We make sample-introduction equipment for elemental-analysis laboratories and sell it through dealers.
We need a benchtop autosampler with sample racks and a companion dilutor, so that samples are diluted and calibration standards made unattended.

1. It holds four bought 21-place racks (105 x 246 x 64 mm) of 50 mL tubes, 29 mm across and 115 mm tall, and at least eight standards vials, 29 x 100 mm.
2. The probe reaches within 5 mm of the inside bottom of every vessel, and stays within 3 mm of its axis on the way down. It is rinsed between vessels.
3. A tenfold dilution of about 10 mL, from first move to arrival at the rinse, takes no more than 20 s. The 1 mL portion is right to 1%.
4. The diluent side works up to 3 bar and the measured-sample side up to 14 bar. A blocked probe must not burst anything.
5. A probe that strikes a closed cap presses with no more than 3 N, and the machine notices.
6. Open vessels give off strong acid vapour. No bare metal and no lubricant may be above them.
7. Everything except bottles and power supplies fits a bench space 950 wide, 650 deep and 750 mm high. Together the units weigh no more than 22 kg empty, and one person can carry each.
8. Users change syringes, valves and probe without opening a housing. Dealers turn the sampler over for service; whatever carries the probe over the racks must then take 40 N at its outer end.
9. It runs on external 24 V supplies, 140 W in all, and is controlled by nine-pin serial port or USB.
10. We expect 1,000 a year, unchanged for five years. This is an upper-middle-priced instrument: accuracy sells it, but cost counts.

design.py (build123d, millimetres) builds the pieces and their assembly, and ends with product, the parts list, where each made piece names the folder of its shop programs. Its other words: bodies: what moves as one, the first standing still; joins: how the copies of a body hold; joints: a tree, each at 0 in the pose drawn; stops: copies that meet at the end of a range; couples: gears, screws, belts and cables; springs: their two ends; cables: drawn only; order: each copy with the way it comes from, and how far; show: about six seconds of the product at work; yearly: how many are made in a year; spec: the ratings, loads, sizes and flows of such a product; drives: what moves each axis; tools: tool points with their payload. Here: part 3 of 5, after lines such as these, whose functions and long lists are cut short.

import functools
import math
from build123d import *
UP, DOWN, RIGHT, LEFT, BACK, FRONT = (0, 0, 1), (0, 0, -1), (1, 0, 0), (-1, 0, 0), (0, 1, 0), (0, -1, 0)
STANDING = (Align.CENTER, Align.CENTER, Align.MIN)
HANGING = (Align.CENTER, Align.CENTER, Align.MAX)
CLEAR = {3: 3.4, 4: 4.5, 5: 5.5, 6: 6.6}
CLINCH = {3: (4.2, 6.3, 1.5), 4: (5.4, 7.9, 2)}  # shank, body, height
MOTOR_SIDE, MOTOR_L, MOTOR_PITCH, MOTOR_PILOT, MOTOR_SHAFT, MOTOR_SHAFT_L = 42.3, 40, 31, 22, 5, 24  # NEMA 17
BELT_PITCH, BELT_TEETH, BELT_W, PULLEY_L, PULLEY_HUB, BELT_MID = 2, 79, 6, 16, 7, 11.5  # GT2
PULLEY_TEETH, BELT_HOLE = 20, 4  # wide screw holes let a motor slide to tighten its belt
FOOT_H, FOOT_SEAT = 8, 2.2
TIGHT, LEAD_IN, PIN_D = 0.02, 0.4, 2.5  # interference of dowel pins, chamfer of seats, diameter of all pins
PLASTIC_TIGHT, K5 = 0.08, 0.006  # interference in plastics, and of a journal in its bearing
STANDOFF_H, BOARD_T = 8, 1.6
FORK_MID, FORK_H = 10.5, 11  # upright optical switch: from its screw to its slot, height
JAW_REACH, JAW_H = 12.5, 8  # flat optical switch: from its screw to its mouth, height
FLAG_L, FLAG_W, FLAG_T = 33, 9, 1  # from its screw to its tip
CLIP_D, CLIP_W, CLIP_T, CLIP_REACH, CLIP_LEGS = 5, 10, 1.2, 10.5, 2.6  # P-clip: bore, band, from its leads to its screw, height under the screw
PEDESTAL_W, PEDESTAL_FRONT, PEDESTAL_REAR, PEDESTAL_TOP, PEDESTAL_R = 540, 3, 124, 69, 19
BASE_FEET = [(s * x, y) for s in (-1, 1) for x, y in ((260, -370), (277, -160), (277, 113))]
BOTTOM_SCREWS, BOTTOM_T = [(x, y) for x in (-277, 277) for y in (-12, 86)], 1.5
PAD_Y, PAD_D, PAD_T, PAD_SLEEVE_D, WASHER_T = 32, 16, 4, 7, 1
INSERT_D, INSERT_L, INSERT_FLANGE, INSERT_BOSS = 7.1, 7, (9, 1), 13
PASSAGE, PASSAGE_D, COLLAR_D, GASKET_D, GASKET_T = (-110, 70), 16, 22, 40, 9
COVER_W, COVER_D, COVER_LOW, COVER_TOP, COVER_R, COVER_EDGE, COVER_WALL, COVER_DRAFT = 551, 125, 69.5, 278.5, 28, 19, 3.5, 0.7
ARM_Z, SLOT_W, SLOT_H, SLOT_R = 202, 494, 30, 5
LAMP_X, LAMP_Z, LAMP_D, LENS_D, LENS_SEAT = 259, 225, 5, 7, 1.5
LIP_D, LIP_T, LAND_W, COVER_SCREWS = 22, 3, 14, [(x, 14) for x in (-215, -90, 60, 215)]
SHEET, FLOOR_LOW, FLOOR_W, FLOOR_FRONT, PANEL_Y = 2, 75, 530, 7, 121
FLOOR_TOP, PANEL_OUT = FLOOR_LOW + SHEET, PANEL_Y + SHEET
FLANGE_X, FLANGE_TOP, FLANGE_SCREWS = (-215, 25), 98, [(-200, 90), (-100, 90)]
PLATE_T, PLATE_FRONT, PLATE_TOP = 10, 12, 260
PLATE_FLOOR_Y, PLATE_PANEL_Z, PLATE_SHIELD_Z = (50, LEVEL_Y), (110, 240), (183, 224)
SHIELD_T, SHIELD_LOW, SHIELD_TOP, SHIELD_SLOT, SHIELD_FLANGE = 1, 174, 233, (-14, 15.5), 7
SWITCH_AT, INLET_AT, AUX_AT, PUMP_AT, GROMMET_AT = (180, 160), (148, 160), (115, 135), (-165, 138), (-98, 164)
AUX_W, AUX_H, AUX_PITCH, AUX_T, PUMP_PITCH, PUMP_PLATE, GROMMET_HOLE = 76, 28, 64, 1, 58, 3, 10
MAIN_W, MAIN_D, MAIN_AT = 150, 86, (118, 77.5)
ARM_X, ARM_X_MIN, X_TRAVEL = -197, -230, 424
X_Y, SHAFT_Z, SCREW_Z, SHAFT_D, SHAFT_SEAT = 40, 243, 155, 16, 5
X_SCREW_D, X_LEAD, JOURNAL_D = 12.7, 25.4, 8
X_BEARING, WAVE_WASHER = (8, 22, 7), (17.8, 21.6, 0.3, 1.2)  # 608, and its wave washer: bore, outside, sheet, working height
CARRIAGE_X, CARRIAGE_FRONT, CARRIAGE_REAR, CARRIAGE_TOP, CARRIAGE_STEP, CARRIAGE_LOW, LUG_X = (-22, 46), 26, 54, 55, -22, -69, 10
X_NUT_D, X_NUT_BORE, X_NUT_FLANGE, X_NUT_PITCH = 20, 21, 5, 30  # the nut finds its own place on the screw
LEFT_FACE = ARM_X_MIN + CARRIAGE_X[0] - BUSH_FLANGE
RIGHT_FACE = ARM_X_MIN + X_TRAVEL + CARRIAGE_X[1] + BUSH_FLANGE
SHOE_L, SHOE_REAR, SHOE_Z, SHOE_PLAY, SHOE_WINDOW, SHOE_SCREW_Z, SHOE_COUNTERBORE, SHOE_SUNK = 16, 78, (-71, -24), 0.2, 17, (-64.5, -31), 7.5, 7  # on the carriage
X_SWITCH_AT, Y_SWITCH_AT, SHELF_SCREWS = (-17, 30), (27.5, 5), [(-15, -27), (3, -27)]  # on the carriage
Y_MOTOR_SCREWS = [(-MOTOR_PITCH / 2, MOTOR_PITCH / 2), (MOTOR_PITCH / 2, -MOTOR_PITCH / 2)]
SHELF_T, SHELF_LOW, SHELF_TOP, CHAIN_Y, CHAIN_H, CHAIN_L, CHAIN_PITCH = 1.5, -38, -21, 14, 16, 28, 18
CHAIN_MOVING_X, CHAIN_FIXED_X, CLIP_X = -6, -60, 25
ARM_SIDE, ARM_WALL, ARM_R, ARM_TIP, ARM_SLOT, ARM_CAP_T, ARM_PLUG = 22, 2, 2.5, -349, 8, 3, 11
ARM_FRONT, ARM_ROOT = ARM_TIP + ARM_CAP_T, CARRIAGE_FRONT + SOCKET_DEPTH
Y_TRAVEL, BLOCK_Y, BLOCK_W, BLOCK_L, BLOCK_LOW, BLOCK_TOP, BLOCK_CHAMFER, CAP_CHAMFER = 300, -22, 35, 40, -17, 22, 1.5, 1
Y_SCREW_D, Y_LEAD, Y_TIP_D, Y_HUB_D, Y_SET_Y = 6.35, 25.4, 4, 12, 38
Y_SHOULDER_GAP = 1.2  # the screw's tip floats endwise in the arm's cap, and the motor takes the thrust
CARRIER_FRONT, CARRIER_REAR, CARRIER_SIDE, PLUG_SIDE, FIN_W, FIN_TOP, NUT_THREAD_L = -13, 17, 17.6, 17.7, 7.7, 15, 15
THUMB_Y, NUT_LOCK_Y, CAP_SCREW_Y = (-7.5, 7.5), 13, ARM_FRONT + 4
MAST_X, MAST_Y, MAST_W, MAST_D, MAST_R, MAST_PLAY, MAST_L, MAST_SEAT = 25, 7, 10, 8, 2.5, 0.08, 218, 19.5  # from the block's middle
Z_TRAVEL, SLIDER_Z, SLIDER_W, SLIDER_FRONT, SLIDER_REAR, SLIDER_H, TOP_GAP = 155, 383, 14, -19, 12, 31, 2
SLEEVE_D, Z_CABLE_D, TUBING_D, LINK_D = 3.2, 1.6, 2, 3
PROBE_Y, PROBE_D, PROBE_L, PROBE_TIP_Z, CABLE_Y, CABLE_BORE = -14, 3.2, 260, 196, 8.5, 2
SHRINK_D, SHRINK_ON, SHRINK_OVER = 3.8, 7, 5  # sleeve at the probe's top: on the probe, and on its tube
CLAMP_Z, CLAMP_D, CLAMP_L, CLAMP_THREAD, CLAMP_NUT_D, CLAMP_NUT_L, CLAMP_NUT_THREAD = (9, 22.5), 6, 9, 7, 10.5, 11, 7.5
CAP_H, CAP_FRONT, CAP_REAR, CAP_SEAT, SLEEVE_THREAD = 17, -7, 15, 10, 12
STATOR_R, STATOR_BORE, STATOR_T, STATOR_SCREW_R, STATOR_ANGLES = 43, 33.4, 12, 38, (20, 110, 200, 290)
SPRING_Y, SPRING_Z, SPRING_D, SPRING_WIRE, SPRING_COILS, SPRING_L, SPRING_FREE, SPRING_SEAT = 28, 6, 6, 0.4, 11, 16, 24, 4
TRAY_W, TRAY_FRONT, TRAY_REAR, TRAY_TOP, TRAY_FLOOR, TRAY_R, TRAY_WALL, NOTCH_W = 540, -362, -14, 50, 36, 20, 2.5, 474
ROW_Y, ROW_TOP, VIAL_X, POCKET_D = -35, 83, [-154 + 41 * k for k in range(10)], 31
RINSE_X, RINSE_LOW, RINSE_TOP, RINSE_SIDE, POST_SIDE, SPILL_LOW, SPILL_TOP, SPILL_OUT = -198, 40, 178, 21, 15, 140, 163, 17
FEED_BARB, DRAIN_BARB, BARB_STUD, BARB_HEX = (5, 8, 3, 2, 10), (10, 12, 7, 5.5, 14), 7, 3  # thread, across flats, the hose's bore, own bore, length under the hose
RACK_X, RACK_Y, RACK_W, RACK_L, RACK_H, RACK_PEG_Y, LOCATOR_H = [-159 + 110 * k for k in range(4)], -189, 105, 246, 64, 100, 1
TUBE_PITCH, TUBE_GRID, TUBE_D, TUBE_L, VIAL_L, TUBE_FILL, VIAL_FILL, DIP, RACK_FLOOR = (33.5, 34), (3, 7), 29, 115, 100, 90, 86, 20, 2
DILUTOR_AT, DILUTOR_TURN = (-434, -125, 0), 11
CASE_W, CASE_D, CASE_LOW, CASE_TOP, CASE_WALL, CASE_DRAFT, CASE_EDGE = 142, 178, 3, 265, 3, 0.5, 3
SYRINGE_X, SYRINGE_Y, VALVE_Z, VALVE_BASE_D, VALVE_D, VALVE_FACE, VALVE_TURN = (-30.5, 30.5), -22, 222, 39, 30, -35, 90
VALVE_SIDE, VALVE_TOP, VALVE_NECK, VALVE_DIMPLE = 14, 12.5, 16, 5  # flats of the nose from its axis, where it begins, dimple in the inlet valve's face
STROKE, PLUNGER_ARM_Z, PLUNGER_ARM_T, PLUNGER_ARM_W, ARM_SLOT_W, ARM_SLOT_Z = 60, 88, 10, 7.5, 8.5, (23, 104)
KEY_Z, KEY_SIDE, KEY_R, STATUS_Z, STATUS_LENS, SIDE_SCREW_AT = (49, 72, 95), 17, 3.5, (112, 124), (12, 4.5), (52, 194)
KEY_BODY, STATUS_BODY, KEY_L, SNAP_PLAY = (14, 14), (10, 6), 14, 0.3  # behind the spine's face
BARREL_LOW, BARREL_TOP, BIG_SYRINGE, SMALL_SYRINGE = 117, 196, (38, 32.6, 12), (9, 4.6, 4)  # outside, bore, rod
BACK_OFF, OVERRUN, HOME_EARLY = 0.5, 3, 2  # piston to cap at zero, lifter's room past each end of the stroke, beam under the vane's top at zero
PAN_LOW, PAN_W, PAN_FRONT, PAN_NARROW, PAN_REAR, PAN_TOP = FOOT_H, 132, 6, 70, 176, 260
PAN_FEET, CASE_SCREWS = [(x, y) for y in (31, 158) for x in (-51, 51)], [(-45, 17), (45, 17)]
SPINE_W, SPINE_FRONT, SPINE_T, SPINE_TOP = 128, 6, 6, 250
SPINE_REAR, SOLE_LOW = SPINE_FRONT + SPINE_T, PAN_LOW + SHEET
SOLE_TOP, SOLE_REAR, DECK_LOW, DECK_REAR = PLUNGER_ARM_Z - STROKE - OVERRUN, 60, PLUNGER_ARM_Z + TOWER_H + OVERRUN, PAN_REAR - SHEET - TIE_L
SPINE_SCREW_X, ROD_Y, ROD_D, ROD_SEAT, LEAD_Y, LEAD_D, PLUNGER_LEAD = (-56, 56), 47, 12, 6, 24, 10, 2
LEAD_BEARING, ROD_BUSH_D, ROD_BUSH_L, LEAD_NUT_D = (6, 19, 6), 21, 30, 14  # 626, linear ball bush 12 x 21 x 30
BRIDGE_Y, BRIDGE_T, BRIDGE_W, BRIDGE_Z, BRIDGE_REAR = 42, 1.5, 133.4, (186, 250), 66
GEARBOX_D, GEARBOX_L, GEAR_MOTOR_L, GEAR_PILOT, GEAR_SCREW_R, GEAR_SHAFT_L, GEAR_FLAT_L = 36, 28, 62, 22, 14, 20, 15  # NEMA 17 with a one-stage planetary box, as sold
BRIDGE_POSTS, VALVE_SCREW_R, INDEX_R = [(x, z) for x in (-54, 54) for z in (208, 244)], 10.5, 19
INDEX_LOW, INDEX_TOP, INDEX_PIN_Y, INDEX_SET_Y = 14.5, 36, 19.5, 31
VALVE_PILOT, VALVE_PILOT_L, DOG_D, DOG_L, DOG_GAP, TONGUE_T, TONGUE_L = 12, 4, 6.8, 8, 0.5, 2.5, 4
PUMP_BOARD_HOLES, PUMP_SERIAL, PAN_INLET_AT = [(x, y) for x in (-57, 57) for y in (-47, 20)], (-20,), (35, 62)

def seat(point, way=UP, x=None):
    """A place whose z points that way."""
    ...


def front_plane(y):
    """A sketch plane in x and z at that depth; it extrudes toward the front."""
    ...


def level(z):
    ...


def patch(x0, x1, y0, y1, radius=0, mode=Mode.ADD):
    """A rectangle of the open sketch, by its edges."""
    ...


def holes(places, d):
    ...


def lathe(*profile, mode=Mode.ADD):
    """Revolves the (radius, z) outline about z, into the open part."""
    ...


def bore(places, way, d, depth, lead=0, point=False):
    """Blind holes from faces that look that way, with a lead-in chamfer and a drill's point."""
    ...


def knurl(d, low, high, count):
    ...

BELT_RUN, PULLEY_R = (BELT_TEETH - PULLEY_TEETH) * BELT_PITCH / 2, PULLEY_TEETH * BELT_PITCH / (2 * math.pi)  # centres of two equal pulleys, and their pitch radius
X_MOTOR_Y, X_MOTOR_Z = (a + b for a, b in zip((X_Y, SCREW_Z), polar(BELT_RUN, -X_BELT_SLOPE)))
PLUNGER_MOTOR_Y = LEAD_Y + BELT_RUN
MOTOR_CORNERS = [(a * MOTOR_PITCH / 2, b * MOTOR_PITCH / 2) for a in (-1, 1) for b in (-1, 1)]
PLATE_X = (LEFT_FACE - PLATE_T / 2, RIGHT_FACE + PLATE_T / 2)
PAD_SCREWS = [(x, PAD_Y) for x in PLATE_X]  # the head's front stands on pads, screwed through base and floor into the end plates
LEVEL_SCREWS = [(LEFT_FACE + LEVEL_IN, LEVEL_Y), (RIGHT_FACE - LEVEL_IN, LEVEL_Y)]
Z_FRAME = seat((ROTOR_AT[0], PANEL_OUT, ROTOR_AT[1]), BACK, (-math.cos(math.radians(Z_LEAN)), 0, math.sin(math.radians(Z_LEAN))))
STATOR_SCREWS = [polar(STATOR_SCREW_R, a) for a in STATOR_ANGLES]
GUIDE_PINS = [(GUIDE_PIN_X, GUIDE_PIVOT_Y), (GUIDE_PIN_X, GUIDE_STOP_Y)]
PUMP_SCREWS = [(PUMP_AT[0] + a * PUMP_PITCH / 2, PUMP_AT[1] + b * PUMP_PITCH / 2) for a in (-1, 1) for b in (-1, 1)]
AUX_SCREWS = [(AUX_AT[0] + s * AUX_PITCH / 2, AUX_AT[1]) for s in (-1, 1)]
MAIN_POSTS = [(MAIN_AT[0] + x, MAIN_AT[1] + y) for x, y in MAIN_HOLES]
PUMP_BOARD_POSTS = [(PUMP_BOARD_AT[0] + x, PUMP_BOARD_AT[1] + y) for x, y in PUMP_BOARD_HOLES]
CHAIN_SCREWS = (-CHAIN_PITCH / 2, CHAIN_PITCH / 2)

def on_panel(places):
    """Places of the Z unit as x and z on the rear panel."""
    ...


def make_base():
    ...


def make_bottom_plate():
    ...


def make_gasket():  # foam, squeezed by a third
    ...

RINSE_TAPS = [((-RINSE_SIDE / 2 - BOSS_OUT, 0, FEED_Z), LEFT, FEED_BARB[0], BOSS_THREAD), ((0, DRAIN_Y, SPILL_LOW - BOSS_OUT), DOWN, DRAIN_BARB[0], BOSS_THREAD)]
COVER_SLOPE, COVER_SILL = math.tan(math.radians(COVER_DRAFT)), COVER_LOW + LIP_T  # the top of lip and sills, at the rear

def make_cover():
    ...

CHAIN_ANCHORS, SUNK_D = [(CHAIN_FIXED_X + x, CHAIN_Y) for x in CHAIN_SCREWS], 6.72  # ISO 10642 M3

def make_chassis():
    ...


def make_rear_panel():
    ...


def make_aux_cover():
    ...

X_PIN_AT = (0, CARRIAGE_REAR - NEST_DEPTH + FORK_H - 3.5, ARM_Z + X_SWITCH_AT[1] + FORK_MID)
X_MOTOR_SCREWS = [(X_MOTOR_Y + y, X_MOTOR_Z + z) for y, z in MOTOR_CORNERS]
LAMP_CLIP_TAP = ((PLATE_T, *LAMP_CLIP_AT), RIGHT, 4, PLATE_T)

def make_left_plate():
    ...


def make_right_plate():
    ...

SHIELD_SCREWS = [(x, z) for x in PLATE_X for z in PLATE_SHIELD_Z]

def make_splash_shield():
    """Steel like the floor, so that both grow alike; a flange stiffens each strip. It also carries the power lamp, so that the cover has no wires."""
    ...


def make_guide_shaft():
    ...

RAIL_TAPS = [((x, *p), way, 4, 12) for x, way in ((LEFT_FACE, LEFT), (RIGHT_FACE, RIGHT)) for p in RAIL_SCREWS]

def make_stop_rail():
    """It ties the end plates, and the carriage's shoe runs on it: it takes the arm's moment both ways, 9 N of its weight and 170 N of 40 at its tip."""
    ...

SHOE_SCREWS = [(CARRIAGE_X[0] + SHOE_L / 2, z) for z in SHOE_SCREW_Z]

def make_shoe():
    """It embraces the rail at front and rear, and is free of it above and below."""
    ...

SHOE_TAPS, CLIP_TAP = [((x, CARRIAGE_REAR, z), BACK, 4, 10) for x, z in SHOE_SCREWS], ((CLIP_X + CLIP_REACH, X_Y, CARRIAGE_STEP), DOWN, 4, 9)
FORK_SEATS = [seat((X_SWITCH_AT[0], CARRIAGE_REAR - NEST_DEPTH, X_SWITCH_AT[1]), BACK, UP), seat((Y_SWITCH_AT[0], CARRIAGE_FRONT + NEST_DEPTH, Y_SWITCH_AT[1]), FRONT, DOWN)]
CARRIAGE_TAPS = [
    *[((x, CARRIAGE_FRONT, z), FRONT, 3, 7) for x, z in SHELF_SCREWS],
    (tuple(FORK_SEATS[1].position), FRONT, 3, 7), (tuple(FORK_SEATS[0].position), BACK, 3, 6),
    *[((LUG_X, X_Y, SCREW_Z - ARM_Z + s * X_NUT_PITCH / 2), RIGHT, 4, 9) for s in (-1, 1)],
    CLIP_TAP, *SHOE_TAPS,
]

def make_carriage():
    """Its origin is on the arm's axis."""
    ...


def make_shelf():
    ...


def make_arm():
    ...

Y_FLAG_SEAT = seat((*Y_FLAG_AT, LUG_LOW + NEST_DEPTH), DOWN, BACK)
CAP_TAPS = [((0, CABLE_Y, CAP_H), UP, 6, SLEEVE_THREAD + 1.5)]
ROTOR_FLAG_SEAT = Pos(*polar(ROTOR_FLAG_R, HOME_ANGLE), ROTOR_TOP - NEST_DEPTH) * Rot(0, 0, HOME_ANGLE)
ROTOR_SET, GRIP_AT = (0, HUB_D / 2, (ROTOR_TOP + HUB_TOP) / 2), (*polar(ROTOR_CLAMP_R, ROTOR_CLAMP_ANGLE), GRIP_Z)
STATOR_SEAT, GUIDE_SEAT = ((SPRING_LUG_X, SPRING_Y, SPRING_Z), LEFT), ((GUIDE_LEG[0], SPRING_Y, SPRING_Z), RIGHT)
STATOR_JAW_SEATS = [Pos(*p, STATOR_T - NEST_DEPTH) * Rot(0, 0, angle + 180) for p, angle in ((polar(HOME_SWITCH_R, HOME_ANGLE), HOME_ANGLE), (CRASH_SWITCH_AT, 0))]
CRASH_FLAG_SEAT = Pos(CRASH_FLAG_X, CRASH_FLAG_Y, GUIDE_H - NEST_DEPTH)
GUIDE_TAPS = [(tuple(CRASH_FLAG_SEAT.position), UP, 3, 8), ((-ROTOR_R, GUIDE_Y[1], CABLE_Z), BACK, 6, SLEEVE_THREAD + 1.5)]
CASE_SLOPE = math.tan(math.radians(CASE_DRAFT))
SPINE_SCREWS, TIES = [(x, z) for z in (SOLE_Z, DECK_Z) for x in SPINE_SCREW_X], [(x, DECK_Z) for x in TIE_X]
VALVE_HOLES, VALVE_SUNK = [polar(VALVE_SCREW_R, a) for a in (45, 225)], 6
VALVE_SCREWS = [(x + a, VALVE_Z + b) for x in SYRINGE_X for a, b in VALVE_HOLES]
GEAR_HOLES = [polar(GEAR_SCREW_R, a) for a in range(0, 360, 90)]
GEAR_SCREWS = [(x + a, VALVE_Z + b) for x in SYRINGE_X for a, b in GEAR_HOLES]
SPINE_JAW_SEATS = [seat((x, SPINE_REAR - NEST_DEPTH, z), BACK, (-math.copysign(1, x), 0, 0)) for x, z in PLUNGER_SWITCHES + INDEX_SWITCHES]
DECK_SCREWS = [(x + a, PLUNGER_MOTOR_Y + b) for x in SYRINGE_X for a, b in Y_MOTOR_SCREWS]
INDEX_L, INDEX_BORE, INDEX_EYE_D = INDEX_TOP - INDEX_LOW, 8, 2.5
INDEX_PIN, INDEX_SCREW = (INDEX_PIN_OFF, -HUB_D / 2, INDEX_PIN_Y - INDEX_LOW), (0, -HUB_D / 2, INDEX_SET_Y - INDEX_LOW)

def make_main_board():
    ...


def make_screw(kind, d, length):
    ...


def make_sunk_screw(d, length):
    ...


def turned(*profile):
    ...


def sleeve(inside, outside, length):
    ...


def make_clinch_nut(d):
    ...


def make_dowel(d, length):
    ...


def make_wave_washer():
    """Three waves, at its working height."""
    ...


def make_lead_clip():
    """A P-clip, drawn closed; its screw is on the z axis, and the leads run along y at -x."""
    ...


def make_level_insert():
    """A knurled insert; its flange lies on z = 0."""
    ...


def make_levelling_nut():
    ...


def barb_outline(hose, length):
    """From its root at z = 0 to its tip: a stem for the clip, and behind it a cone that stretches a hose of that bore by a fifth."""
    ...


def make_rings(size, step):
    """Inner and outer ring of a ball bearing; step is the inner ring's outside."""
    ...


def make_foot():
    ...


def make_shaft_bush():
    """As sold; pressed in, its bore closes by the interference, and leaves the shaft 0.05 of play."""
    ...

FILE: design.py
def motor_block(top, tall):
    with BuildSketch(level(top)) as square:
        Rectangle(MOTOR_SIDE, MOTOR_SIDE)
        chamfer(square.vertices(), 4.5)
    extrude(square.sketch, amount=-tall)


def motor_socket(z):
    """The keyed four-pole socket, at -y."""
    with Locations((0, -MOTOR_SIDE / 2 - 2, z)):
        Box(12, 6, 6)


def make_motor_caps():
    with BuildPart() as caps:
        motor_block(0, 8)
        motor_block(9 - MOTOR_L, 9)
        motor_socket(4.5 - MOTOR_L)
        Cylinder(MOTOR_PILOT / 2, 2, align=STANDING)
        bore([(0, 0, 2)], UP, MOTOR_SHAFT + 0.1, 9)
        bore([(*p, 0) for p in MOTOR_CORNERS], UP, 3, 4.5)
    return caps.part


def make_motor_stator():
    with BuildPart() as stator:
        motor_block(-8, MOTOR_L - 17)
    return stator.part


def flatted_shaft(d, low, high, flat):
    with BuildPart() as shaft:
        lathe((0, low), (d / 2, low), (d / 2, high - 0.3), (d / 2 - 0.3, high), (0, high))
        with Locations((0, d - 0.5, high)):
            Box(d, d, flat, align=HANGING, mode=Mode.SUBTRACT)
    return shaft.part


def make_gear_motor():
    with BuildPart() as motor:
        lathe((0, 2), (GEAR_PILOT / 2, 2), (GEAR_PILOT / 2, 0), (GEARBOX_D / 2, 0), (GEARBOX_D / 2, -GEARBOX_L), (0, -GEARBOX_L))
        motor_block(-GEARBOX_L, GEAR_MOTOR_L - GEARBOX_L)
        motor_socket(4.5 - GEAR_MOTOR_L)
        bore([(0, 0, 2)], UP, INDEX_BORE + 0.1, 12)
        bore([(*p, 0) for p in GEAR_HOLES], UP, 3, 6)
    return motor.part


def make_pulley(hole):
    """Its set screw lies along +y."""
    rim = PULLEY_R - 0.254
    with BuildPart() as pulley:
        lathe((hole / 2, 0), (8, 0), (8, PULLEY_HUB), (rim + 1.9, PULLEY_HUB), (rim + 1.9, PULLEY_HUB + 1), (hole / 2, PULLEY_HUB + 1))
        with BuildSketch(level(PULLEY_HUB + 1)):
            Circle(rim)
            with PolarLocations(rim - 0.1, PULLEY_TEETH):
                Circle(0.65, mode=Mode.SUBTRACT)
            Circle(hole / 2, mode=Mode.SUBTRACT)
        extrude(amount=BELT_W + 1)
        lathe((hole / 2, PULLEY_L - 1), (rim + 1.9, PULLEY_L - 1), (rim + 1.9, PULLEY_L), (hole / 2, PULLEY_L))
        bore([(0, 8, PULLEY_HUB / 2)], BACK, 3, 8)
    return pulley.part


def belt_point(s, h):
    """The point s along the belt and h outside its pitch line; the motor's pulley is at the origin."""
    back, s = divmod(s, BELT_TEETH * BELT_PITCH / 2)
    way, turn = -1 if back else 1, max(0, s - BELT_RUN) / PULLEY_R
    return BELT_RUN / 2 + way * (min(s, BELT_RUN) - BELT_RUN / 2 + (PULLEY_R + h) * math.sin(turn)), way * (PULLEY_R + h) * math.cos(turn)


def make_belt():
    tooth = [(-0.6, -0.25), (-0.3, -0.85), (0.3, -0.85), (0.6, -0.25)]
    with BuildPart() as belt:
        with BuildSketch(level(BELT_MID - BELT_W / 2)):
            with Locations((BELT_RUN / 2, 0)):
                SlotCenterToCenter(BELT_RUN, 2 * (PULLEY_R + 0.4))
            Polygon(*[belt_point((k + 0.5) * BELT_PITCH + u, h) for k in range(BELT_TEETH) for u, h in tooth][::-1], align=None, mode=Mode.SUBTRACT)
        extrude(amount=BELT_W)
    return belt.part


X_SHIM, PULLEY_GAP = 1, 1


def make_x_screw():
    """From the left plate's face; the thread is drawn plain."""
    span, j, r = RIGHT_FACE - LEFT_FACE - X_SHIM, (JOURNAL_D + K5) / 2, X_SCREW_D / 2
    end = span + X_SHIM + PLATE_T + PULLEY_GAP + PULLEY_L
    with BuildPart() as screw:
        lathe((0, -7), (j - 0.5, -7), (j, -6.5), (j, 0), (5.5, 0), (r, 1), (r, span - 1), (5.5, span), (j, span), (j, end - 0.5), (j - 0.5, end), (0, end))
        with Locations((0, 2 * j - 0.5 - K5 / 2, end)):
            Box(2 * j, 2 * j, PULLEY_L, align=HANGING, mode=Mode.SUBTRACT)
    return screw.part


def make_x_nut():
    with BuildPart() as nut:
        with BuildSketch():
            SlotOverall(X_NUT_PITCH + 10, X_NUT_D + 2)
            holes([(s * X_NUT_PITCH / 2, 0) for s in (-1, 1)], CLEAR[4])
        extrude(amount=X_NUT_FLANGE)
        lathe((0, -20), (X_NUT_D / 2 - 0.5, -20), (X_NUT_D / 2 - 0.03, -19.5), (X_NUT_D / 2 - 0.03, 0), (9.5, 0), (9.5, 26), (0, 26))
        Cylinder(X_SCREW_D / 2 + 0.05, 60, mode=Mode.SUBTRACT)
    return nut.part


def make_y_screw():
    """From the motor's face; its hub takes the motor's shaft."""
    tip, r = CARRIAGE_REAR - ARM_FRONT - ARM_PLUG, Y_SCREW_D / 2
    with BuildPart() as screw:
        lathe((0, MOTOR_SHAFT_L), (MOTOR_SHAFT / 2, MOTOR_SHAFT_L), (MOTOR_SHAFT / 2, 6), (Y_HUB_D / 2, 6), (Y_HUB_D / 2, 27), (r, 30), (r, tip - Y_SHOULDER_GAP), (Y_TIP_D / 2 - 0.03, tip - Y_SHOULDER_GAP), (Y_TIP_D / 2 - 0.03, tip + 2.7), (Y_TIP_D / 2 - 0.4, tip + 3), (0, tip + 3))
        bore([(0, Y_HUB_D / 2, CARRIAGE_REAR - Y_SET_Y)], BACK, 3, Y_HUB_D / 2)
    return screw.part


def make_thread_nut(screw_d, thread, length, flange):
    """A lead screw's nut that screws into its carrier."""
    r = screw_d / 2 + 0.05
    with BuildPart() as nut:
        with BuildSketch():
            RegularPolygon(flange / 2, 6, major_radius=False)
            Circle(r, mode=Mode.SUBTRACT)
        extrude(amount=3)
        lathe((r, 0), (thread / 2, 0), (thread / 2, -length), (r, -length))
    return nut.part


def make_plunger_screw():
    """From the sole's top."""
    span, j = DECK_LOW - SOLE_TOP, (LEAD_BEARING[0] + K5) / 2
    end = span + PLATE_T + PULLEY_GAP + PULLEY_L
    with BuildPart() as screw:
        lathe((0, -6), (j - 0.4, -6), (j, -5.6), (j, 0), (LEAD_D / 2, 0), (LEAD_D / 2, span), (j, span), (j, end - 0.4), (j - 0.4, end), (0, end))
        with Locations((0, 2 * j - 0.5 - K5 / 2, end)):
            Box(2 * j, 2 * j, PULLEY_L, align=HANGING, mode=Mode.SUBTRACT)
    return screw.part


def make_fork_switch():
    with BuildPart() as switch:
        with BuildSketch(front_plane(3.2)):
            patch(-3.5, FORK_MID + 6.5, 0, 3)
            patch(FORK_MID - 6.5, FORK_MID + 6.5, 0, FORK_H)
            patch(FORK_MID - 2, FORK_MID + 2, 3.5, FORK_H, mode=Mode.SUBTRACT)
        extrude(amount=6.4)
        bore([(0, 0, 3)], UP, 3.2, 3)
    return switch.part


def make_jaw_switch():
    with BuildPart() as switch:
        with BuildSketch(front_plane(3.5)):
            patch(-3.5, JAW_REACH, 0, JAW_H)
            patch(JAW_REACH - 7.5, JAW_REACH, 2, 6, mode=Mode.SUBTRACT)
        extrude(amount=7)
        bore([(0, 0, JAW_H)], UP, 3.2, JAW_H)
    return switch.part


def make_chain_end():
    """The chain leaves toward +x."""
    with BuildPart() as end:
        Box(CHAIN_L, 13, CHAIN_H, align=STANDING)
        bore([(x, 0, 0) for x in CHAIN_SCREWS], DOWN, 3, 5)
    return end.part

def make_pump():
    """Plate, shoe and tube cartridge outside the panel, and the motor inside."""
    with BuildPart() as pump:
        with BuildSketch():
            RectangleRounded(PUMP_PITCH + 10, PUMP_PITCH + 10, 5)
            with GridLocations(PUMP_PITCH, PUMP_PITCH, 2, 2):
                Circle(CLEAR[3] / 2, mode=Mode.SUBTRACT)
        extrude(amount=PUMP_PLATE)
        motor_block(0, MOTOR_L)
        motor_socket(4.5 - MOTOR_L)
        with BuildSketch(level(PUMP_PLATE)):
            Circle(26)
            patch(-24, 24, -26, 0, 3)
            Circle(19, mode=Mode.SUBTRACT)
        extrude(amount=38)
        add(each(PUMP_BARBS, turned((0, 0), *barb_outline(FEED_BARB[2], FEED_BARB[4]), (0, FEED_BARB[4]))))
        bore([(0, 0, PUMP_PLATE)], UP, 6.1, 15)
    return pump.part


PUMP_BARBS = [seat((x, -26, z), FRONT, RIGHT) for z in (32, 14) for x in (-19, 19)]


def make_pump_rotor():
    with BuildPart() as rotor:
        lathe((0, -11.9), (3, -11.9), (3, 4), (18, 4), (18, 6), (4, 6), (4, 39), (18, 39), (18, 41), (0, 41))
        with BuildSketch(level(6)):
            with PolarLocations(13, 6):
                Circle(4)
        extrude(amount=33)
    return rotor.part


def snap_wings(side, wall):
    """Two sprung wings on a body so wide, which catch behind a wall so thick."""
    for s in (-1, 1):
        with BuildSketch(front_plane(3)) as relief:
            patch(*sorted((s * (side / 2 - 1.8), s * (side / 2 + 1))), -wall - 6, -wall + 0.4)
        extrude(relief.sketch, amount=6, mode=Mode.SUBTRACT)
        with BuildSketch(front_plane(2.5)) as wing:
            Polygon(*[(s * (side / 2 + x), z - wall) for x, z in ((-0.8, -6), (0, -6), (0.6, -0.05), (-0.2, -0.05))][::s], align=None)
        extrude(wing.sketch, amount=5)


def make_rocker_switch():
    with BuildPart() as switch:
        Box(21, 15, 2, align=STANDING)
        Box(19, 12.7, 11, align=HANGING)
        snap_wings(19, SHEET)
        with Locations((-3.5, 0, -11), (3.5, 0, -11)):
            Box(0.8, 4.8, 6, align=HANGING)
        with BuildSketch(front_plane(5)):
            Polygon((-8.3, 2), (8.3, 2), (8.3, 5), (0, 3.2), (-8.3, 3), align=None)
        extrude(amount=10)
    return switch.part


def make_inlet():
    with BuildPart() as inlet:
        lathe((0, 1), (1.2, 1), (1.2, -8), (3.15, -8), (3.15, 2), (6.9, 2), (6.9, 0), (6, 0), (6, -14), (0, -14))
        with Locations((0, 0, -14), (0, -4, -14)):
            Box(2.2, 0.4, 4.5, align=HANGING)
    return inlet.part


def make_inlet_nut():
    with BuildPart() as nut:
        with BuildSketch():
            RegularPolygon(7, 6, major_radius=False)
            Circle(6, mode=Mode.SUBTRACT)
        extrude(amount=4.3)
    return nut.part


def make_grommet():
    r = GROMMET_HOLE / 2
    return turned((3.5, 1.5), (r + 2, 1.5), (r + 2, 0), (r, 0), (r, -SHEET), (r + 2, -SHEET), (r + 2, -SHEET - 1.5), (3.5, -SHEET - 1.5))


def make_power_lamp():
    d = LAMP_D
    with BuildPart() as lamp:
        lathe((0, 0), (d / 2 + 0.4, 0), (d / 2 + 0.4, 1), (d / 2, 1), (d / 2, 1.22 * d), (0.35 * d, 1.57 * d), (0, 1.72 * d))
        Box(3, 0.5, 4, align=HANGING)
    return lamp.part


def make_lamp_lens():
    return turned((0, -2.3), (LAMP_D / 2, -2.3), (LAMP_D / 2, 0), (LENS_D / 2, 0), (LENS_D / 2, 1.2), (LENS_D / 2 - 1.5, 1.8), (0, 2))


def snap_body(size):
    """The body of a key or lamp, which snaps into the spine."""
    with BuildSketch() as section:
        RectangleRounded(*size, 1)
    extrude(section.sketch, amount=-KEY_L)
    snap_wings(size[0], SPINE_T)


def make_key():
    """Its head reaches from the spine through case and fascia."""
    with BuildPart() as key:
        with BuildSketch():
            RectangleRounded(KEY_SIDE, KEY_SIDE, KEY_R)
        extrude(amount=SPINE_FRONT + 1)
        with BuildSketch(level(SPINE_FRONT + 1)):
            RectangleRounded(KEY_SIDE - 2, KEY_SIDE - 2, KEY_R - 1)
            RectangleRounded(KEY_SIDE - 3.6, KEY_SIDE - 3.6, KEY_R - 1.8, mode=Mode.SUBTRACT)
        extrude(amount=-0.5, mode=Mode.SUBTRACT)
        snap_body(KEY_BODY)
    return key.part


def make_status_lamp():
    with BuildPart() as lamp:
        with BuildSketch():
            RectangleRounded(STATUS_BODY[0] + 3, STATUS_BODY[1] + 2, 1)
        extrude(amount=1.5)
        with BuildSketch():
            RectangleRounded(*STATUS_LENS, 2)
        extrude(amount=SPINE_FRONT)
        snap_body(STATUS_BODY)
    return lamp.part


PORT_D, PORT_PITCH, PORT_L, FITTING_L = 6.35, 0.907, 6, 10  # 1/4-28 flat-bottomed port


def make_fitting(tube, thread, length, head_d, head_l):
    r = tube / 2 + 0.05
    with BuildPart() as fitting:
        lathe((r, -length), (thread / 2, -length), (thread / 2, 0), (head_d / 2, 0), (head_d / 2, head_l - 0.8), (head_d / 2 - 0.8, head_l), (r, head_l))
        knurl(head_d, 2, head_l, 12)
    return fitting.part


def make_link_fitting():
    """A hexagon head on a neck."""
    with BuildPart() as fitting:
        with BuildSketch(level(FITTING_L / 2)):
            RegularPolygon(4, 6, major_radius=False)
        extrude(amount=FITTING_L / 2)
        Cylinder(PORT_D / 2, 2 * PORT_L)
        bore([(0, 0, FITTING_L)], UP, LINK_D + 0.1, FITTING_L + PORT_L)
    return fitting.part


def make_probe():
    """The sample tube is its liner, bonded in down to the tip: the liquid meets no joint between valve and tip. A shrink sleeve guards it where it leaves."""
    r, tube, shrunk = PROBE_D / 2, TUBING_D / 2, SHRINK_D / 2
    return turned((tube, 0), (tube + 0.2, 0), (r, 5), (r, PROBE_L - SHRINK_ON), (shrunk, PROBE_L - SHRINK_ON), (shrunk, PROBE_L), (tube + shrunk - r, PROBE_L + 2),
                  (tube + shrunk - r, PROBE_L + SHRINK_OVER), (tube, PROBE_L + SHRINK_OVER))


SLEEVE_NUT_H = 13


def make_sleeve_nut():
    """A stud with its collar, a neck, and the knurled nut."""
    r = SLEEVE_D / 2 + 0.05
    with BuildPart() as fitting:
        lathe((r, -SLEEVE_THREAD), (3, -SLEEVE_THREAD), (3, 0), (4.5, 0), (4.5, 2), (3, 2), (3, 6), (4.5, 6), (4.5, SLEEVE_NUT_H - 0.8), (3.7, SLEEVE_NUT_H), (r, SLEEVE_NUT_H))
        knurl(9, 6, SLEEVE_NUT_H, 12)
    return fitting.part


VALVE_L, PORT_Z = SPINE_FRONT - VALVE_FACE, SPINE_FRONT - SYRINGE_Y
INLET_PORTS = [((-VALVE_SIDE, 0, PORT_Z), LEFT), ((VALVE_SIDE, 0, PORT_Z), RIGHT), ((0, -VALVE_D / 2, PORT_Z), FRONT)]
OUTLET_PORTS = [INLET_PORTS[0], ((0, 0, VALVE_L), UP), INLET_PORTS[2]]
# Each plug has one L passage. The inlet valve joins its syringe to the bottle (0) or to the link tube (90); the outlet valve joins the probe
# to the link tube (0) or to its own syringe (90). So the two barrels are never joined, and a clogged probe stalls each drive at its own pressure.
INLET_WAYS, OUTLET_WAYS = (LEFT, FRONT), (LEFT, UP)


def make_valve(ports):
    pilot, stem = VALVE_PILOT / 2 - 0.02, INDEX_BORE / 2
    with BuildPart() as valve:
        lathe((7.03, 2), (stem, 2), (stem, -VALVE_PILOT_L), (pilot - 0.5, -VALVE_PILOT_L), (pilot, 0.5 - VALVE_PILOT_L), (pilot, 0),
              (VALVE_BASE_D / 2, 0), (VALVE_BASE_D / 2, 13), (VALVE_BASE_D / 2 - 2, 15), (VALVE_D / 2, VALVE_NECK), (VALVE_D / 2, VALVE_L - 2), (VALVE_D / 2 - 2, VALVE_L), (0, VALVE_L), (0, 33.05), (7.03, 33.05))
        with BuildSketch(level(VALVE_NECK)):
            Circle(VALVE_D)
            patch(-VALVE_SIDE, VALVE_SIDE, -VALVE_D, VALVE_TOP, mode=Mode.SUBTRACT)
        extrude(amount=VALVE_L, mode=Mode.SUBTRACT)
        bore([(0, 0, VALVE_L)], UP, VALVE_DIMPLE, 0.5, point=True)
        for place, way in ports:
            bore([place], way, PORT_D, PORT_L)
            bore([place], way, 2, 9)
        bore([(*p, VALVE_L) for p in VALVE_HOLES], UP, 3.2, VALVE_L)
        bore([(*p, VALVE_L) for p in VALVE_HOLES], UP, 5.8, VALVE_SUNK)
    return valve.part


def make_valve_plug(ways, slot_off):  # its steel stem is drawn as a part of it
    stem, half = INDEX_LOW - DOG_GAP - SPINE_FRONT, TONGUE_T / 2 + 0.05
    with BuildPart() as plug:
        lathe((0, 33), (7, 33), (7, 2.05), (INDEX_BORE / 2 - 0.05, 2.05), (INDEX_BORE / 2 - 0.05, -stem), (0, -stem))
        for way in ways:
            bore([Vector(0, 0, PORT_Z) + 7 * Vector(way)], way, 2, 7.5)
        with BuildSketch(Plane.YZ):  # the slot, with its lead-in
            Polygon(*[(slot_off + s * y, z - stem) for s in (1, -1) for y, z in [(half + 0.8, 0), (half, 0.8), (half, TONGUE_L - DOG_GAP)][::s]], align=None)
        extrude(amount=INDEX_BORE, both=True, mode=Mode.SUBTRACT)
    return plug.part


def make_syringe(size):
    """Barrel, end cap, piston tip and plunger, at their heights."""
    r, b, rod = (v / 2 for v in size)
    port, button, face = VALVE_Z - VALVE_D / 2, PLUNGER_ARM_Z + PLUNGER_ARM_T, BARREL_TOP - BACK_OFF
    barrel = turned((b, BARREL_LOW), (r, BARREL_LOW), (r, BARREL_TOP), (b, BARREL_TOP))
    cap = turned((1, BARREL_TOP), (r, BARREL_TOP), (r, port - 5), (4.4, port - 5), (4.4, port), (PORT_D / 2, port), (PORT_D / 2, port + PORT_L), (1, port + PORT_L))
    tip = turned((0, face), (b - 0.02, face), (b - 0.02, face - 9), (0, face - 9))
    plunger = turned((0, face - 9), (rod, face - 9), (rod, button + 9), (9.5, button + 8), (9.5, button + 4), (7, button), (2, button), (2, button + 7), (0, button + 7))
    return barrel, cap, tip, plunger


def make_tube(length):
    r = TUBE_D / 2
    neck = [(r + d, length - z) for top in (11, 6) for d, z in ((0, top), (0.7, top - 0.7), (0, top - 1.6))]
    return turned((0, 0), (2.5, 0), (r, 14), *neck, (r, length), (r - 1, length), (r - 1, 14.4), (2.1, 1), (0, 1))


def make_liquid(fill, dip=0):
    middle = [(1.8, fill), (1.8, fill - dip)] if dip else []
    return turned((0, 1), (2.08, 1), (TUBE_D / 2 - 1.02, 14.4), (TUBE_D / 2 - 1.02, fill), *middle, (0, fill - dip))


def tube_places():
    return [((i - (TUBE_GRID[0] - 1) / 2) * TUBE_PITCH[0], (j - (TUBE_GRID[1] - 1) / 2) * TUBE_PITCH[1]) for i in range(TUBE_GRID[0]) for j in range(TUBE_GRID[1])]


def make_rack():
    """Three tiers between two end panels and two side frames."""
    w, l = RACK_W / 2, RACK_L / 2
    with BuildPart() as rack:
        with BuildSketch():
            RectangleRounded(RACK_W, RACK_L, 8)
            with GridLocations(TUBE_PITCH[0], TUBE_PITCH[1], TUBE_GRID[0] - 1, TUBE_GRID[1] - 1):
                Rectangle(20, 20, rotation=45, mode=Mode.SUBTRACT)
        extrude(amount=RACK_FLOOR)
        for z in (RACK_H / 2 - 2, RACK_H - 3.5):
            with BuildSketch(level(z)):
                RectangleRounded(RACK_W, RACK_L, 8)
                with Locations(*tube_places()):
                    Rectangle(TUBE_D + 1.6, TUBE_D + 1.6, mode=Mode.SUBTRACT)
            extrude(amount=3.5)
        for y in (1.5 - l, l + 0.5):
            with BuildSketch(front_plane(y)):
                patch(-36, 36, 0, RACK_H)
                patch(-18.5, 18.5, 7, RACK_H / 2 - 2, 2, Mode.SUBTRACT)
                patch(-12, 12, RACK_H - 3.5, RACK_H + 5, 2, Mode.SUBTRACT)
                with Locations(*[(x, z) for x in (-29, 29) for z in (RACK_H / 2 + 4, RACK_H - 8)]):  # windows of the tiers' snaps
                    Rectangle(5, 5, mode=Mode.SUBTRACT)
                holes([(0, RACK_H / 2 + 5)], 2.5)
            extrude(amount=2)
        for x in (-w - 1, w - 1):
            with BuildSketch(Plane.YZ.offset(x)):
                patch(15 - l, l - 15, 0, 10)
                for y in (-101, -60, 60, 101):
                    patch(y - 7, y + 7, 1, RACK_H + 1, 2)
                    with Locations((y, RACK_H / 2 - 1), (y, RACK_H - 4)):  # windows of the tiers' snaps
                        Rectangle(4, 4, mode=Mode.SUBTRACT)
            extrude(amount=2)
        for x in (4 - w, w - 4):
            for y in (2.2 - l, l - 2.2):
                with Locations((x * 0.94, y, 0)):
                    Box(3, 2.4, RACK_H, align=STANDING)
        with Locations((0, -RACK_PEG_Y, 0), (0, RACK_PEG_Y, 0)):
            Box(13, 7.4, 1.5, align=HANGING)
    return rack.part


# ---- Where the pieces stand

CARRIAGE = Pos(ARM_X, 0, ARM_Z)
BLOCK = CARRIAGE * Pos(0, BLOCK_Y, 0)
MAST = Pos(ARM_X + MAST_X, BLOCK_Y + MAST_Y, 0)
SLIDER, MAST_CAP = MAST * Pos(0, 0, SLIDER_Z), MAST * Pos(0, 0, SLIDER_Z + SLIDER_H + TOP_GAP)
ARM_CAP = CARRIAGE * seat((0, ARM_FRONT, 0), BACK, LEFT)
DILUTOR = Pos(*DILUTOR_AT) * Rot(0, 0, DILUTOR_TURN)
PUMP = seat((PUMP_AT[0], PANEL_OUT, PUMP_AT[1]), BACK, LEFT)
RINSE = Pos(RINSE_X, ROW_Y, 0)

X_BELT = seat((RIGHT_FACE + PLATE_T + PULLEY_GAP, X_MOTOR_Y, X_MOTOR_Z), RIGHT, (0, X_Y - X_MOTOR_Y, SCREW_Z - X_MOTOR_Z))
PLUNGER_BELTS = [DILUTOR * seat((x, PLUNGER_MOTOR_Y, DECK_LOW + PLATE_T + PULLEY_GAP), UP, FRONT) for x in SYRINGE_X]


def pulley_seats(belt):
    """The two pulleys, turned so that they mesh with the belt."""
    first, second = ((90 + math.degrees(s / PULLEY_R)) % (360 / PULLEY_TEETH) for s in (BELT_PITCH / 2, (BELT_RUN - BELT_PITCH / 2) % BELT_PITCH))
    return belt * Rot(0, 0, first), belt * Pos(BELT_RUN, 0, 0) * Rot(0, 0, second)


X_PULLEYS = pulley_seats(X_BELT)
PLUNGER_PULLEYS = [pulley_seats(belt) for belt in PLUNGER_BELTS]
MOTOR_PULLEYS = [X_PULLEYS[0], *(pair[0] for pair in PLUNGER_PULLEYS)]
Y_MOTOR = CARRIAGE * seat((0, CARRIAGE_REAR, 0), FRONT, UP)
Z_MOTOR = Z_FRAME * Pos(0, 0, -SHEET)
MOTORS = [seat((RIGHT_FACE, X_MOTOR_Y, X_MOTOR_Z), RIGHT, BACK), Y_MOTOR, Z_MOTOR, *(DILUTOR * seat((x, PLUNGER_MOTOR_Y, DECK_LOW), UP, LEFT) for x in SYRINGE_X)]
MOTORS[0] = MOTORS[0] * Rot(0, 0, -90)
BEHIND_PULLEY = Pos(0, 0, -PLATE_T - PULLEY_GAP)
MOTOR_SHAFTS = [MOTOR_PULLEYS[0] * BEHIND_PULLEY, Y_MOTOR, Z_MOTOR, *(p * BEHIND_PULLEY for p in MOTOR_PULLEYS[1:])]
X_SCREW = X_PULLEYS[1] * BEHIND_PULLEY * Pos(0, 0, LEFT_FACE - RIGHT_FACE)
PLUNGER_SCREWS = [pair[1] * BEHIND_PULLEY * Pos(0, 0, SOLE_TOP - DECK_LOW) for pair in PLUNGER_PULLEYS]
X_BEARINGS = [seat((LEFT_FACE, X_Y, SCREW_Z), LEFT), seat((RIGHT_FACE, X_Y, SCREW_Z), RIGHT)]
LEAD_BEARINGS = [DILUTOR * seat((x, LEAD_Y, z), way) for z, way in ((SOLE_TOP, DOWN), (DECK_LOW, UP)) for x in SYRINGE_X]
LIFTERS = [DILUTOR * Pos(x, 0, PLUNGER_ARM_Z) for x in SYRINGE_X]
SYRINGES = [DILUTOR * Pos(x, SYRINGE_Y, 0) for x in SYRINGE_X]
VALVES = [DILUTOR * seat((x, SPINE_FRONT, VALVE_Z), FRONT, RIGHT) for x in SYRINGE_X]
GEAR_MOTORS = [DILUTOR * seat((x, BRIDGE_Y + BRIDGE_T, VALVE_Z), FRONT, RIGHT) for x in SYRINGE_X]
COUPLINGS = [DILUTOR * seat((x, INDEX_LOW, VALVE_Z), BACK, way) for x, way in zip(SYRINGE_X, (LEFT, RIGHT))]
GEAR_SHAFTS = [motor * Rot(0, 0, a) for motor, a in zip(GEAR_MOTORS, (180, 0))]
COUPLING_PINS = [hub * seat(INDEX_PIN, BACK) for hub in COUPLINGS]
KEYS, STATUS_LAMPS = ([DILUTOR * seat((0, SPINE_FRONT, z), FRONT, RIGHT) for z in heights] for heights in (KEY_Z, STATUS_Z))
CRASH_SPRING = Z_FRAME * seat(*STATOR_SEAT) * Pos(0, 0, -SPRING_SEAT)
CLIPS = [CARRIAGE * seat(*CLIP_TAP[:2], RIGHT), Pos(RIGHT_FACE, 0, 0) * seat(*LAMP_CLIP_TAP[:2], DOWN)]
FORKS = [CARRIAGE * place for place in FORK_SEATS]
JAWS = [*(Z_FRAME * place for place in STATOR_JAW_SEATS), *(DILUTOR * place for place in SPINE_JAW_SEATS)]
FLAGS = [BLOCK * Y_FLAG_SEAT, Z_FRAME * ROTOR_FLAG_SEAT, Z_FRAME * CRASH_FLAG_SEAT]
BARBS = [RINSE * seat(*port[:2], FRONT) for port in RINSE_TAPS]
FEED_END, DRAIN_END, *PUMP_ENDS = [*(barb * Pos(0, 0, BARB_HEX) for barb in BARBS), *(PUMP * barb for barb in PUMP_BARBS[:2])]  # feed, drain, and both ends of the pump's outer channel; the inner one is spare
HOSE_ENDS, ON_STEM = [FEED_END, *PUMP_ENDS], Pos(0, 0, 0.5)
CHAIN_ENDS = [Pos(CHAIN_FIXED_X, CHAIN_Y, FLOOR_TOP), CARRIAGE * seat((CHAIN_MOVING_X, CHAIN_Y, SHELF_LOW), DOWN, RIGHT)]
INLETS = [seat((INLET_AT[0], PANEL_OUT, INLET_AT[1]), BACK, LEFT), DILUTOR * seat((PAN_INLET_AT[0], PAN_REAR, PAN_INLET_AT[1]), BACK, LEFT)]
FEET = [*(Pos(*p, FOOT_H) for p in BASE_FEET), *(DILUTOR * Pos(*p, FOOT_H) for p in PAN_FEET)]
FITTINGS = [VALVES[0] * seat(*INLET_PORTS[0]), VALVES[0] * seat(*INLET_PORTS[1]), VALVES[1] * seat(*OUTLET_PORTS[0]), VALVES[1] * seat(*OUTLET_PORTS[1])]
SLEEVE_NUTS = [MAST_CAP * seat(*CAP_TAPS[0][:2]), Z_FRAME * seat(*GUIDE_TAPS[1][:2])]
CLAMPS = [SLIDER * seat((0, PROBE_Y, z), FRONT, RIGHT) for z in CLAMP_Z]
RACKS = [Pos(x, RACK_Y, TRAY_FLOOR + LOCATOR_H) for x in RACK_X]
TUBES = [rack * Pos(*p, RACK_FLOOR) for rack in RACKS for p in tube_places()]
FILLED = 2 * len(tube_places())
VIALS = [Pos(x, ROW_Y, TRAY_FLOOR) for x in VIAL_X]


def from_below(places, z, frame=Location()):
    return [frame * seat((*p, z), DOWN) for p in places]


def from_above(places, z, frame=Location()):
    return [frame * Pos(*p, z) for p in places]


def from_front(places, y, frame=Location()):
    return [frame * seat((x, y, z), FRONT) for x, z in places]


def from_behind(places, y, frame=Location()):
    return [frame * seat((x, y, z), BACK) for x, z in places]


def on_flat(frame, d, z, length):
    """The seat of a set screw that bears on the flat of a shaft of that size."""
    return frame * seat((0, d / 2 - 0.5 + length, z), BACK)


# name: standard, size, length, seats. Set screws and the screws of the moving parts go in with medium threadlocker, but PVDF screws in acetal go in dry: it doesn't set between plastics.
SCREWS = {
    "Base screw": ("ISO4762", 5, 16, from_below(PAD_SCREWS, FLOOR_LOW - PAD_T - WASHER_T)),
    "Levelling screw": ("ISO4762", 5, 25, from_below(LEVEL_SCREWS, PEDESTAL_TOP - INSERT_L - WASHER_T)),
    "Bottom screw": ("TAPPING", 2.9, 13, from_below(BOTTOM_SCREWS, FOOT_H - BOTTOM_T)),
    "Foot screw": ("TAPPING", 2.9, 13, from_below(BASE_FEET, FOOT_H - FOOT_SEAT)),
    "Cover screw": ("ISO7045", 3, 8, from_below(COVER_SCREWS, COVER_LOW + (COVER_D - COVER_SCREWS[0][1]) * COVER_SLOPE - 0.02)),
    "Plate screw": ("ISO7380", 4, 10, from_below([(x, y) for x in PLATE_X for y in PLATE_FLOOR_Y], FLOOR_LOW)),
    "Panel screw": ("ISO7380", 4, 10, from_behind([(x, z) for x in PLATE_X for z in PLATE_PANEL_Z] + FLANGE_SCREWS, PANEL_OUT)),
    "Shield screw": ("ISO7380", 3, 8, from_front(SHIELD_SCREWS, PLATE_FRONT - SHIELD_T)),
    "Rail screw": ("ISO7380", 4, 20, [seat(*row[:2]) * Pos(0, 0, PLATE_T) for row in RAIL_TAPS]),
    "Shoe screw": ("ISO4762", 4, 25, from_behind(SHOE_SCREWS, SHOE_REAR - SHOE_SUNK, CARRIAGE)),
    "Clip screw": ("ISO7380", 4, 10, [clip * Pos(0, 0, CLIP_LEGS) for clip in CLIPS]),
    "Shaft screw": ("ISO4762", 6, 16, [seat((RIGHT_FACE + PLATE_T, X_Y, SHAFT_Z), RIGHT)]),
    "Board screw": ("ISO7380", 3, 6, from_above(MAIN_POSTS, FLOOR_LOW + STANDOFF_H + BOARD_T) + from_above(PUMP_BOARD_POSTS, PAN_LOW + STANDOFF_H + BOARD_T, DILUTOR)),
    "X motor screw": ("ISO4762", 3, 14, [seat((RIGHT_FACE + PLATE_T, *p), RIGHT) for p in X_MOTOR_SCREWS]),
    "Y motor screw": ("ISO4762", 3, 8, from_front(Y_MOTOR_SCREWS, ARM_ROOT, CARRIAGE)),
    "Z motor screw": ("ISO7380", 3, 6, from_above(Y_MOTOR_SCREWS, 0, Z_FRAME)),
    "Nut screw": ("ISO4762", 4, 12, [CARRIAGE * Pos(X_NUT_FLANGE, 0, 0) * seat(*row[:2]) for row in CARRIAGE_TAPS[4:6]]),
    "Nut lock screw": ("ISO4026", 3, 8, [BLOCK * Pos(0, NUT_LOCK_Y, FIN_TOP - 2)]),
    "Arm cap screw": ("ISO7045", 3, 8, from_below([(0, CAP_SCREW_Y)], -ARM_SIDE / 2, CARRIAGE)),
    "Shelf screw": ("ISO7380", 3, 6, from_front(SHELF_SCREWS, CARRIAGE_FRONT - SHELF_T, CARRIAGE)),
    "Chain screw": ("ISO7380", 3, 6, [CHAIN_ENDS[1] * seat((x, 0, -SHELF_T), DOWN) for x in CHAIN_SCREWS]),
    "Anchor screw": ("ISO10642", 3, 6, from_below(CHAIN_ANCHORS, FLOOR_LOW)),
    "Fork screw": ("ISO7045", 3, 8, [fork * Pos(0, 0, 3) for fork in FORKS]),
    "Jaw screw": ("ISO4762", 3, 14, [jaw * Pos(0, 0, JAW_H) for jaw in JAWS]),
    "Flag screw": ("ISO7045", 3, 8, [flag * Pos(0, 0, FLAG_T) for flag in FLAGS]),
    "Stator screw": ("ISO7380", 3, 16, from_above(STATOR_SCREWS, STATOR_T, Z_FRAME)),
    "Pump screw": ("ISO7045", 3, 8, from_behind(PUMP_SCREWS, PANEL_OUT + PUMP_PLATE)),
    "Aux screw": ("ISO7045", 3, 6, from_behind(AUX_SCREWS, PANEL_OUT + AUX_T)),
    "Set screw": ("ISO4026", 3, 4, [
        on_flat(X_PULLEYS[0], MOTOR_SHAFT, PULLEY_HUB / 2, 4), on_flat(X_PULLEYS[1], JOURNAL_D, PULLEY_HUB / 2, 4),
        on_flat(Y_MOTOR, MOTOR_SHAFT, CARRIAGE_REAR - Y_SET_Y, 4), on_flat(Z_FRAME, MOTOR_SHAFT, ROTOR_SET[2], 4),
        *(on_flat(pulley, d, PULLEY_HUB / 2, 4) for pair in PLUNGER_PULLEYS for pulley, d in zip(pair, (MOTOR_SHAFT, LEAD_BEARING[0]))),
        *(on_flat(hub * Rot(0, 0, 180), INDEX_BORE, INDEX_SCREW[2], 4) for hub in COUPLINGS),
    ]),
    "Spine screw": ("ISO7380", 4, 12, from_front(SPINE_SCREWS, SPINE_FRONT, DILUTOR)),
    "Plunger motor screw": ("ISO4762", 3, 14, from_above(DECK_SCREWS, DECK_LOW + PLATE_T, DILUTOR)),
    "Valve screw": ("ISO4762", 3, 40, from_front(VALVE_SCREWS, VALVE_FACE + VALVE_SUNK, DILUTOR)),
    "Gear motor screw": ("ISO7380", 3, 6, from_front(GEAR_SCREWS, BRIDGE_Y, DILUTOR)),
    "Bridge screw": ("ISO7045", 3, 6, from_behind(BRIDGE_POSTS, BRIDGE_Y + BRIDGE_T, DILUTOR)),
    "Wall screw": ("ISO7380", 4, 8, from_behind(TIES, PAN_REAR, DILUTOR)),
    "Sole screw": ("ISO7045", 3, 10, from_below(PAN_FEET[:2], FOOT_H - FOOT_SEAT, DILUTOR)),
    "Rear foot screw": ("ISO7045", 3, 8, from_below(PAN_FEET[2:], FOOT_H - FOOT_SEAT, DILUTOR)),
    "Case screw": ("ISO7380", 3, 12, from_below(CASE_SCREWS, CASE_LOW + (CASE_D - CASE_SCREWS[0][1]) * CASE_SLOPE - 0.02, DILUTOR)),

    "Side screw": ("ISO7380", 4, 8, [DILUTOR * seat((s * (CASE_W / 2 - (CASE_D - SIDE_SCREW_AT[0]) * CASE_SLOPE + 0.02), *SIDE_SCREW_AT), (s, 0, 0)) for s in (-1, 1)]),
}
# name: size, seats
CLINCH_NUTS = {
    "Cover nut": (3, from_above(COVER_SCREWS, FLOOR_TOP)),
    "Flange nut": (4, from_front(FLANGE_SCREWS, PANEL_Y - SHEET)),
    "Panel nut": (3, from_front(on_panel(STATOR_SCREWS) + PUMP_SCREWS + AUX_SCREWS, PANEL_Y)),
    "Guide nut": (4, from_front(on_panel(GUIDE_PINS), PANEL_Y)),
    "Foot nut": (3, from_above(PAN_FEET[2:], SOLE_LOW, DILUTOR)),
    "Side nut": (4, [DILUTOR * seat((s * (BRIDGE_W / 2 - BRIDGE_T), *SIDE_SCREW_AT), (-s, 0, 0)) for s in (-1, 1)]),
}


def screws(name):
    kind, d, length, seats = SCREWS[name]
    return each(seats, make_sunk_screw(d, length) if kind == "ISO10642" else make_screw(kind, d, length))


def nuts(name):
    return [place * make_clinch_nut(CLINCH_NUTS[name][0]) for place in CLINCH_NUTS[name][1]]


def each(places, piece):
    return [place * piece for place in places]


if __name__ == "__main__":
    x_inner, x_outer = make_rings(X_BEARING, 12.5)
    lead_inner, lead_outer = make_rings(LEAD_BEARING, 10.2)
    big, small = make_syringe(BIG_SYRINGE), make_syringe(SMALL_SYRINGE)
    assembly = Compound(children=[
        Location() * make_base(),  # Base-1
        Pos(0, 0, FOOT_H - BOTTOM_T) * make_bottom_plate(),  # Bottom plate-1
        *each(FEET, make_foot()),  # Foot
        Pos(*PASSAGE, FLOOR_LOW + 1 - GASKET_T) * make_gasket(),  # Gasket-1
        *each(from_above(LEVEL_SCREWS, PEDESTAL_TOP), make_level_insert()),  # Level insert
        *each(from_below(LEVEL_SCREWS, FLOOR_LOW) + from_above(LEVEL_SCREWS, FLOOR_TOP + WASHER_T), make_levelling_nut()),  # Levelling nut
        *each(from_below(PAD_SCREWS, FLOOR_LOW), sleeve(5.3, PAD_SLEEVE_D, PAD_T)),  # Pad sleeve
        *each(from_below(LEVEL_SCREWS, PEDESTAL_TOP - INSERT_L) + from_below(PAD_SCREWS, FLOOR_LOW - PAD_T) + from_above(LEVEL_SCREWS, FLOOR_TOP), sleeve(5.3, 10, WASHER_T)),  # Base washer
        Location() * make_chassis(),  # Chassis-1
        Location() * make_rear_panel(),  # Rear panel-1
        Location() * make_cover(),  # Cover-1
        Location() * make_splash_shield(),  # Splash shield-1
        Pos(LEFT_FACE, 0, 0) * make_left_plate(),  # Left plate-1
        Pos(RIGHT_FACE, 0, 0) * make_right_plate(),  # Right plate-1
        seat((LAMP_X, PLATE_FRONT + 1, LAMP_Z), FRONT, RIGHT) * make_power_lamp(),  # Power lamp-1
        seat((LAMP_X, LENS_SEAT, LAMP_Z), FRONT) * make_lamp_lens(),  # Lamp lens-1
        *each(CLIPS, make_lead_clip()),  # Lead clip
        seat((SWITCH_AT[0], PANEL_OUT, SWITCH_AT[1]), BACK, LEFT) * make_rocker_switch(),  # Power switch-1
        *each(INLETS, make_inlet()),  # Inlet
        *each([inlet * Pos(0, 0, -SHEET) * Rot(180, 0, 0) for inlet in INLETS], make_inlet_nut()),  # Inlet nut
        seat((GROMMET_AT[0], PANEL_OUT, GROMMET_AT[1]), BACK) * make_grommet(),  # Grommet-1
        seat((AUX_AT[0], PANEL_OUT, AUX_AT[1]), BACK, LEFT) * make_aux_cover(),  # Aux cover-1
        Pos(*MAIN_AT, FLOOR_LOW + STANDOFF_H) * make_main_board(),  # Main board-1
        *each(from_above(MAIN_POSTS, FLOOR_LOW) + from_above(PUMP_BOARD_POSTS, PAN_LOW, DILUTOR), sleeve(3, CLINCH[3][0], STANDOFF_H)),  # Standoff
        PUMP * make_pump(),  # Pump-1
        PUMP * make_pump_rotor(),  # Pump rotor-1
        *each(MOTORS, make_motor_caps()),  # Motor caps
        *each(MOTORS, make_motor_stator()),  # Motor stator
        *each(MOTOR_SHAFTS, flatted_shaft(MOTOR_SHAFT, -6.95, MOTOR_SHAFT_L, 15)),  # Motor shaft
        *each(MOTOR_PULLEYS, make_pulley(MOTOR_SHAFT)),  # Motor pulley
        X_PULLEYS[1] * make_pulley(JOURNAL_D),  # X pulley-1
        X_BELT * make_belt(),  # X belt-1
        X_SCREW * make_x_screw(),  # X screw-1
        seat((RIGHT_FACE, X_Y, SCREW_Z), LEFT) * sleeve(JOURNAL_D + 0.1, 12, X_SHIM),  # X washer-1
        *each(X_BEARINGS, x_inner),  # X inner ring
        *each(X_BEARINGS, x_outer),  # X outer ring
        X_BEARINGS[0] * Pos(0, 0, X_BEARING[2]) * make_wave_washer(),  # Wave washer-1
        seat((RIGHT_FACE + SHAFT_SEAT, X_Y, SHAFT_Z), RIGHT) * make_guide_shaft(),  # Guide shaft-1
        Location() * make_stop_rail(),  # Stop rail-1
        Pos(LEFT_FACE - PLATE_T + 1, 0, 0) * seat(X_PIN_AT, RIGHT) * make_dowel(PIN_D, 18),  # X home pin-1
        CARRIAGE * make_carriage(),  # Carriage-1
        CARRIAGE * make_shoe(),  # Shoe-1
        *each([CARRIAGE * seat((x, X_Y, SHAFT_Z - ARM_Z), way) for x, way in zip(CARRIAGE_X, (LEFT, RIGHT))], make_shaft_bush()),  # Shaft bush
        CARRIAGE * seat((LUG_X, X_Y, SCREW_Z - ARM_Z), RIGHT, UP) * make_x_nut(),  # X nut-1
        *each(FORKS, make_fork_switch()),  # Fork switch
        *each(JAWS, make_jaw_switch()),  # Jaw switch
        CARRIAGE * make_shelf(),  # Shelf-1
        *each(CHAIN_ENDS, make_chain_end()),  # Chain end
        CARRIAGE * make_arm(),  # Arm-1
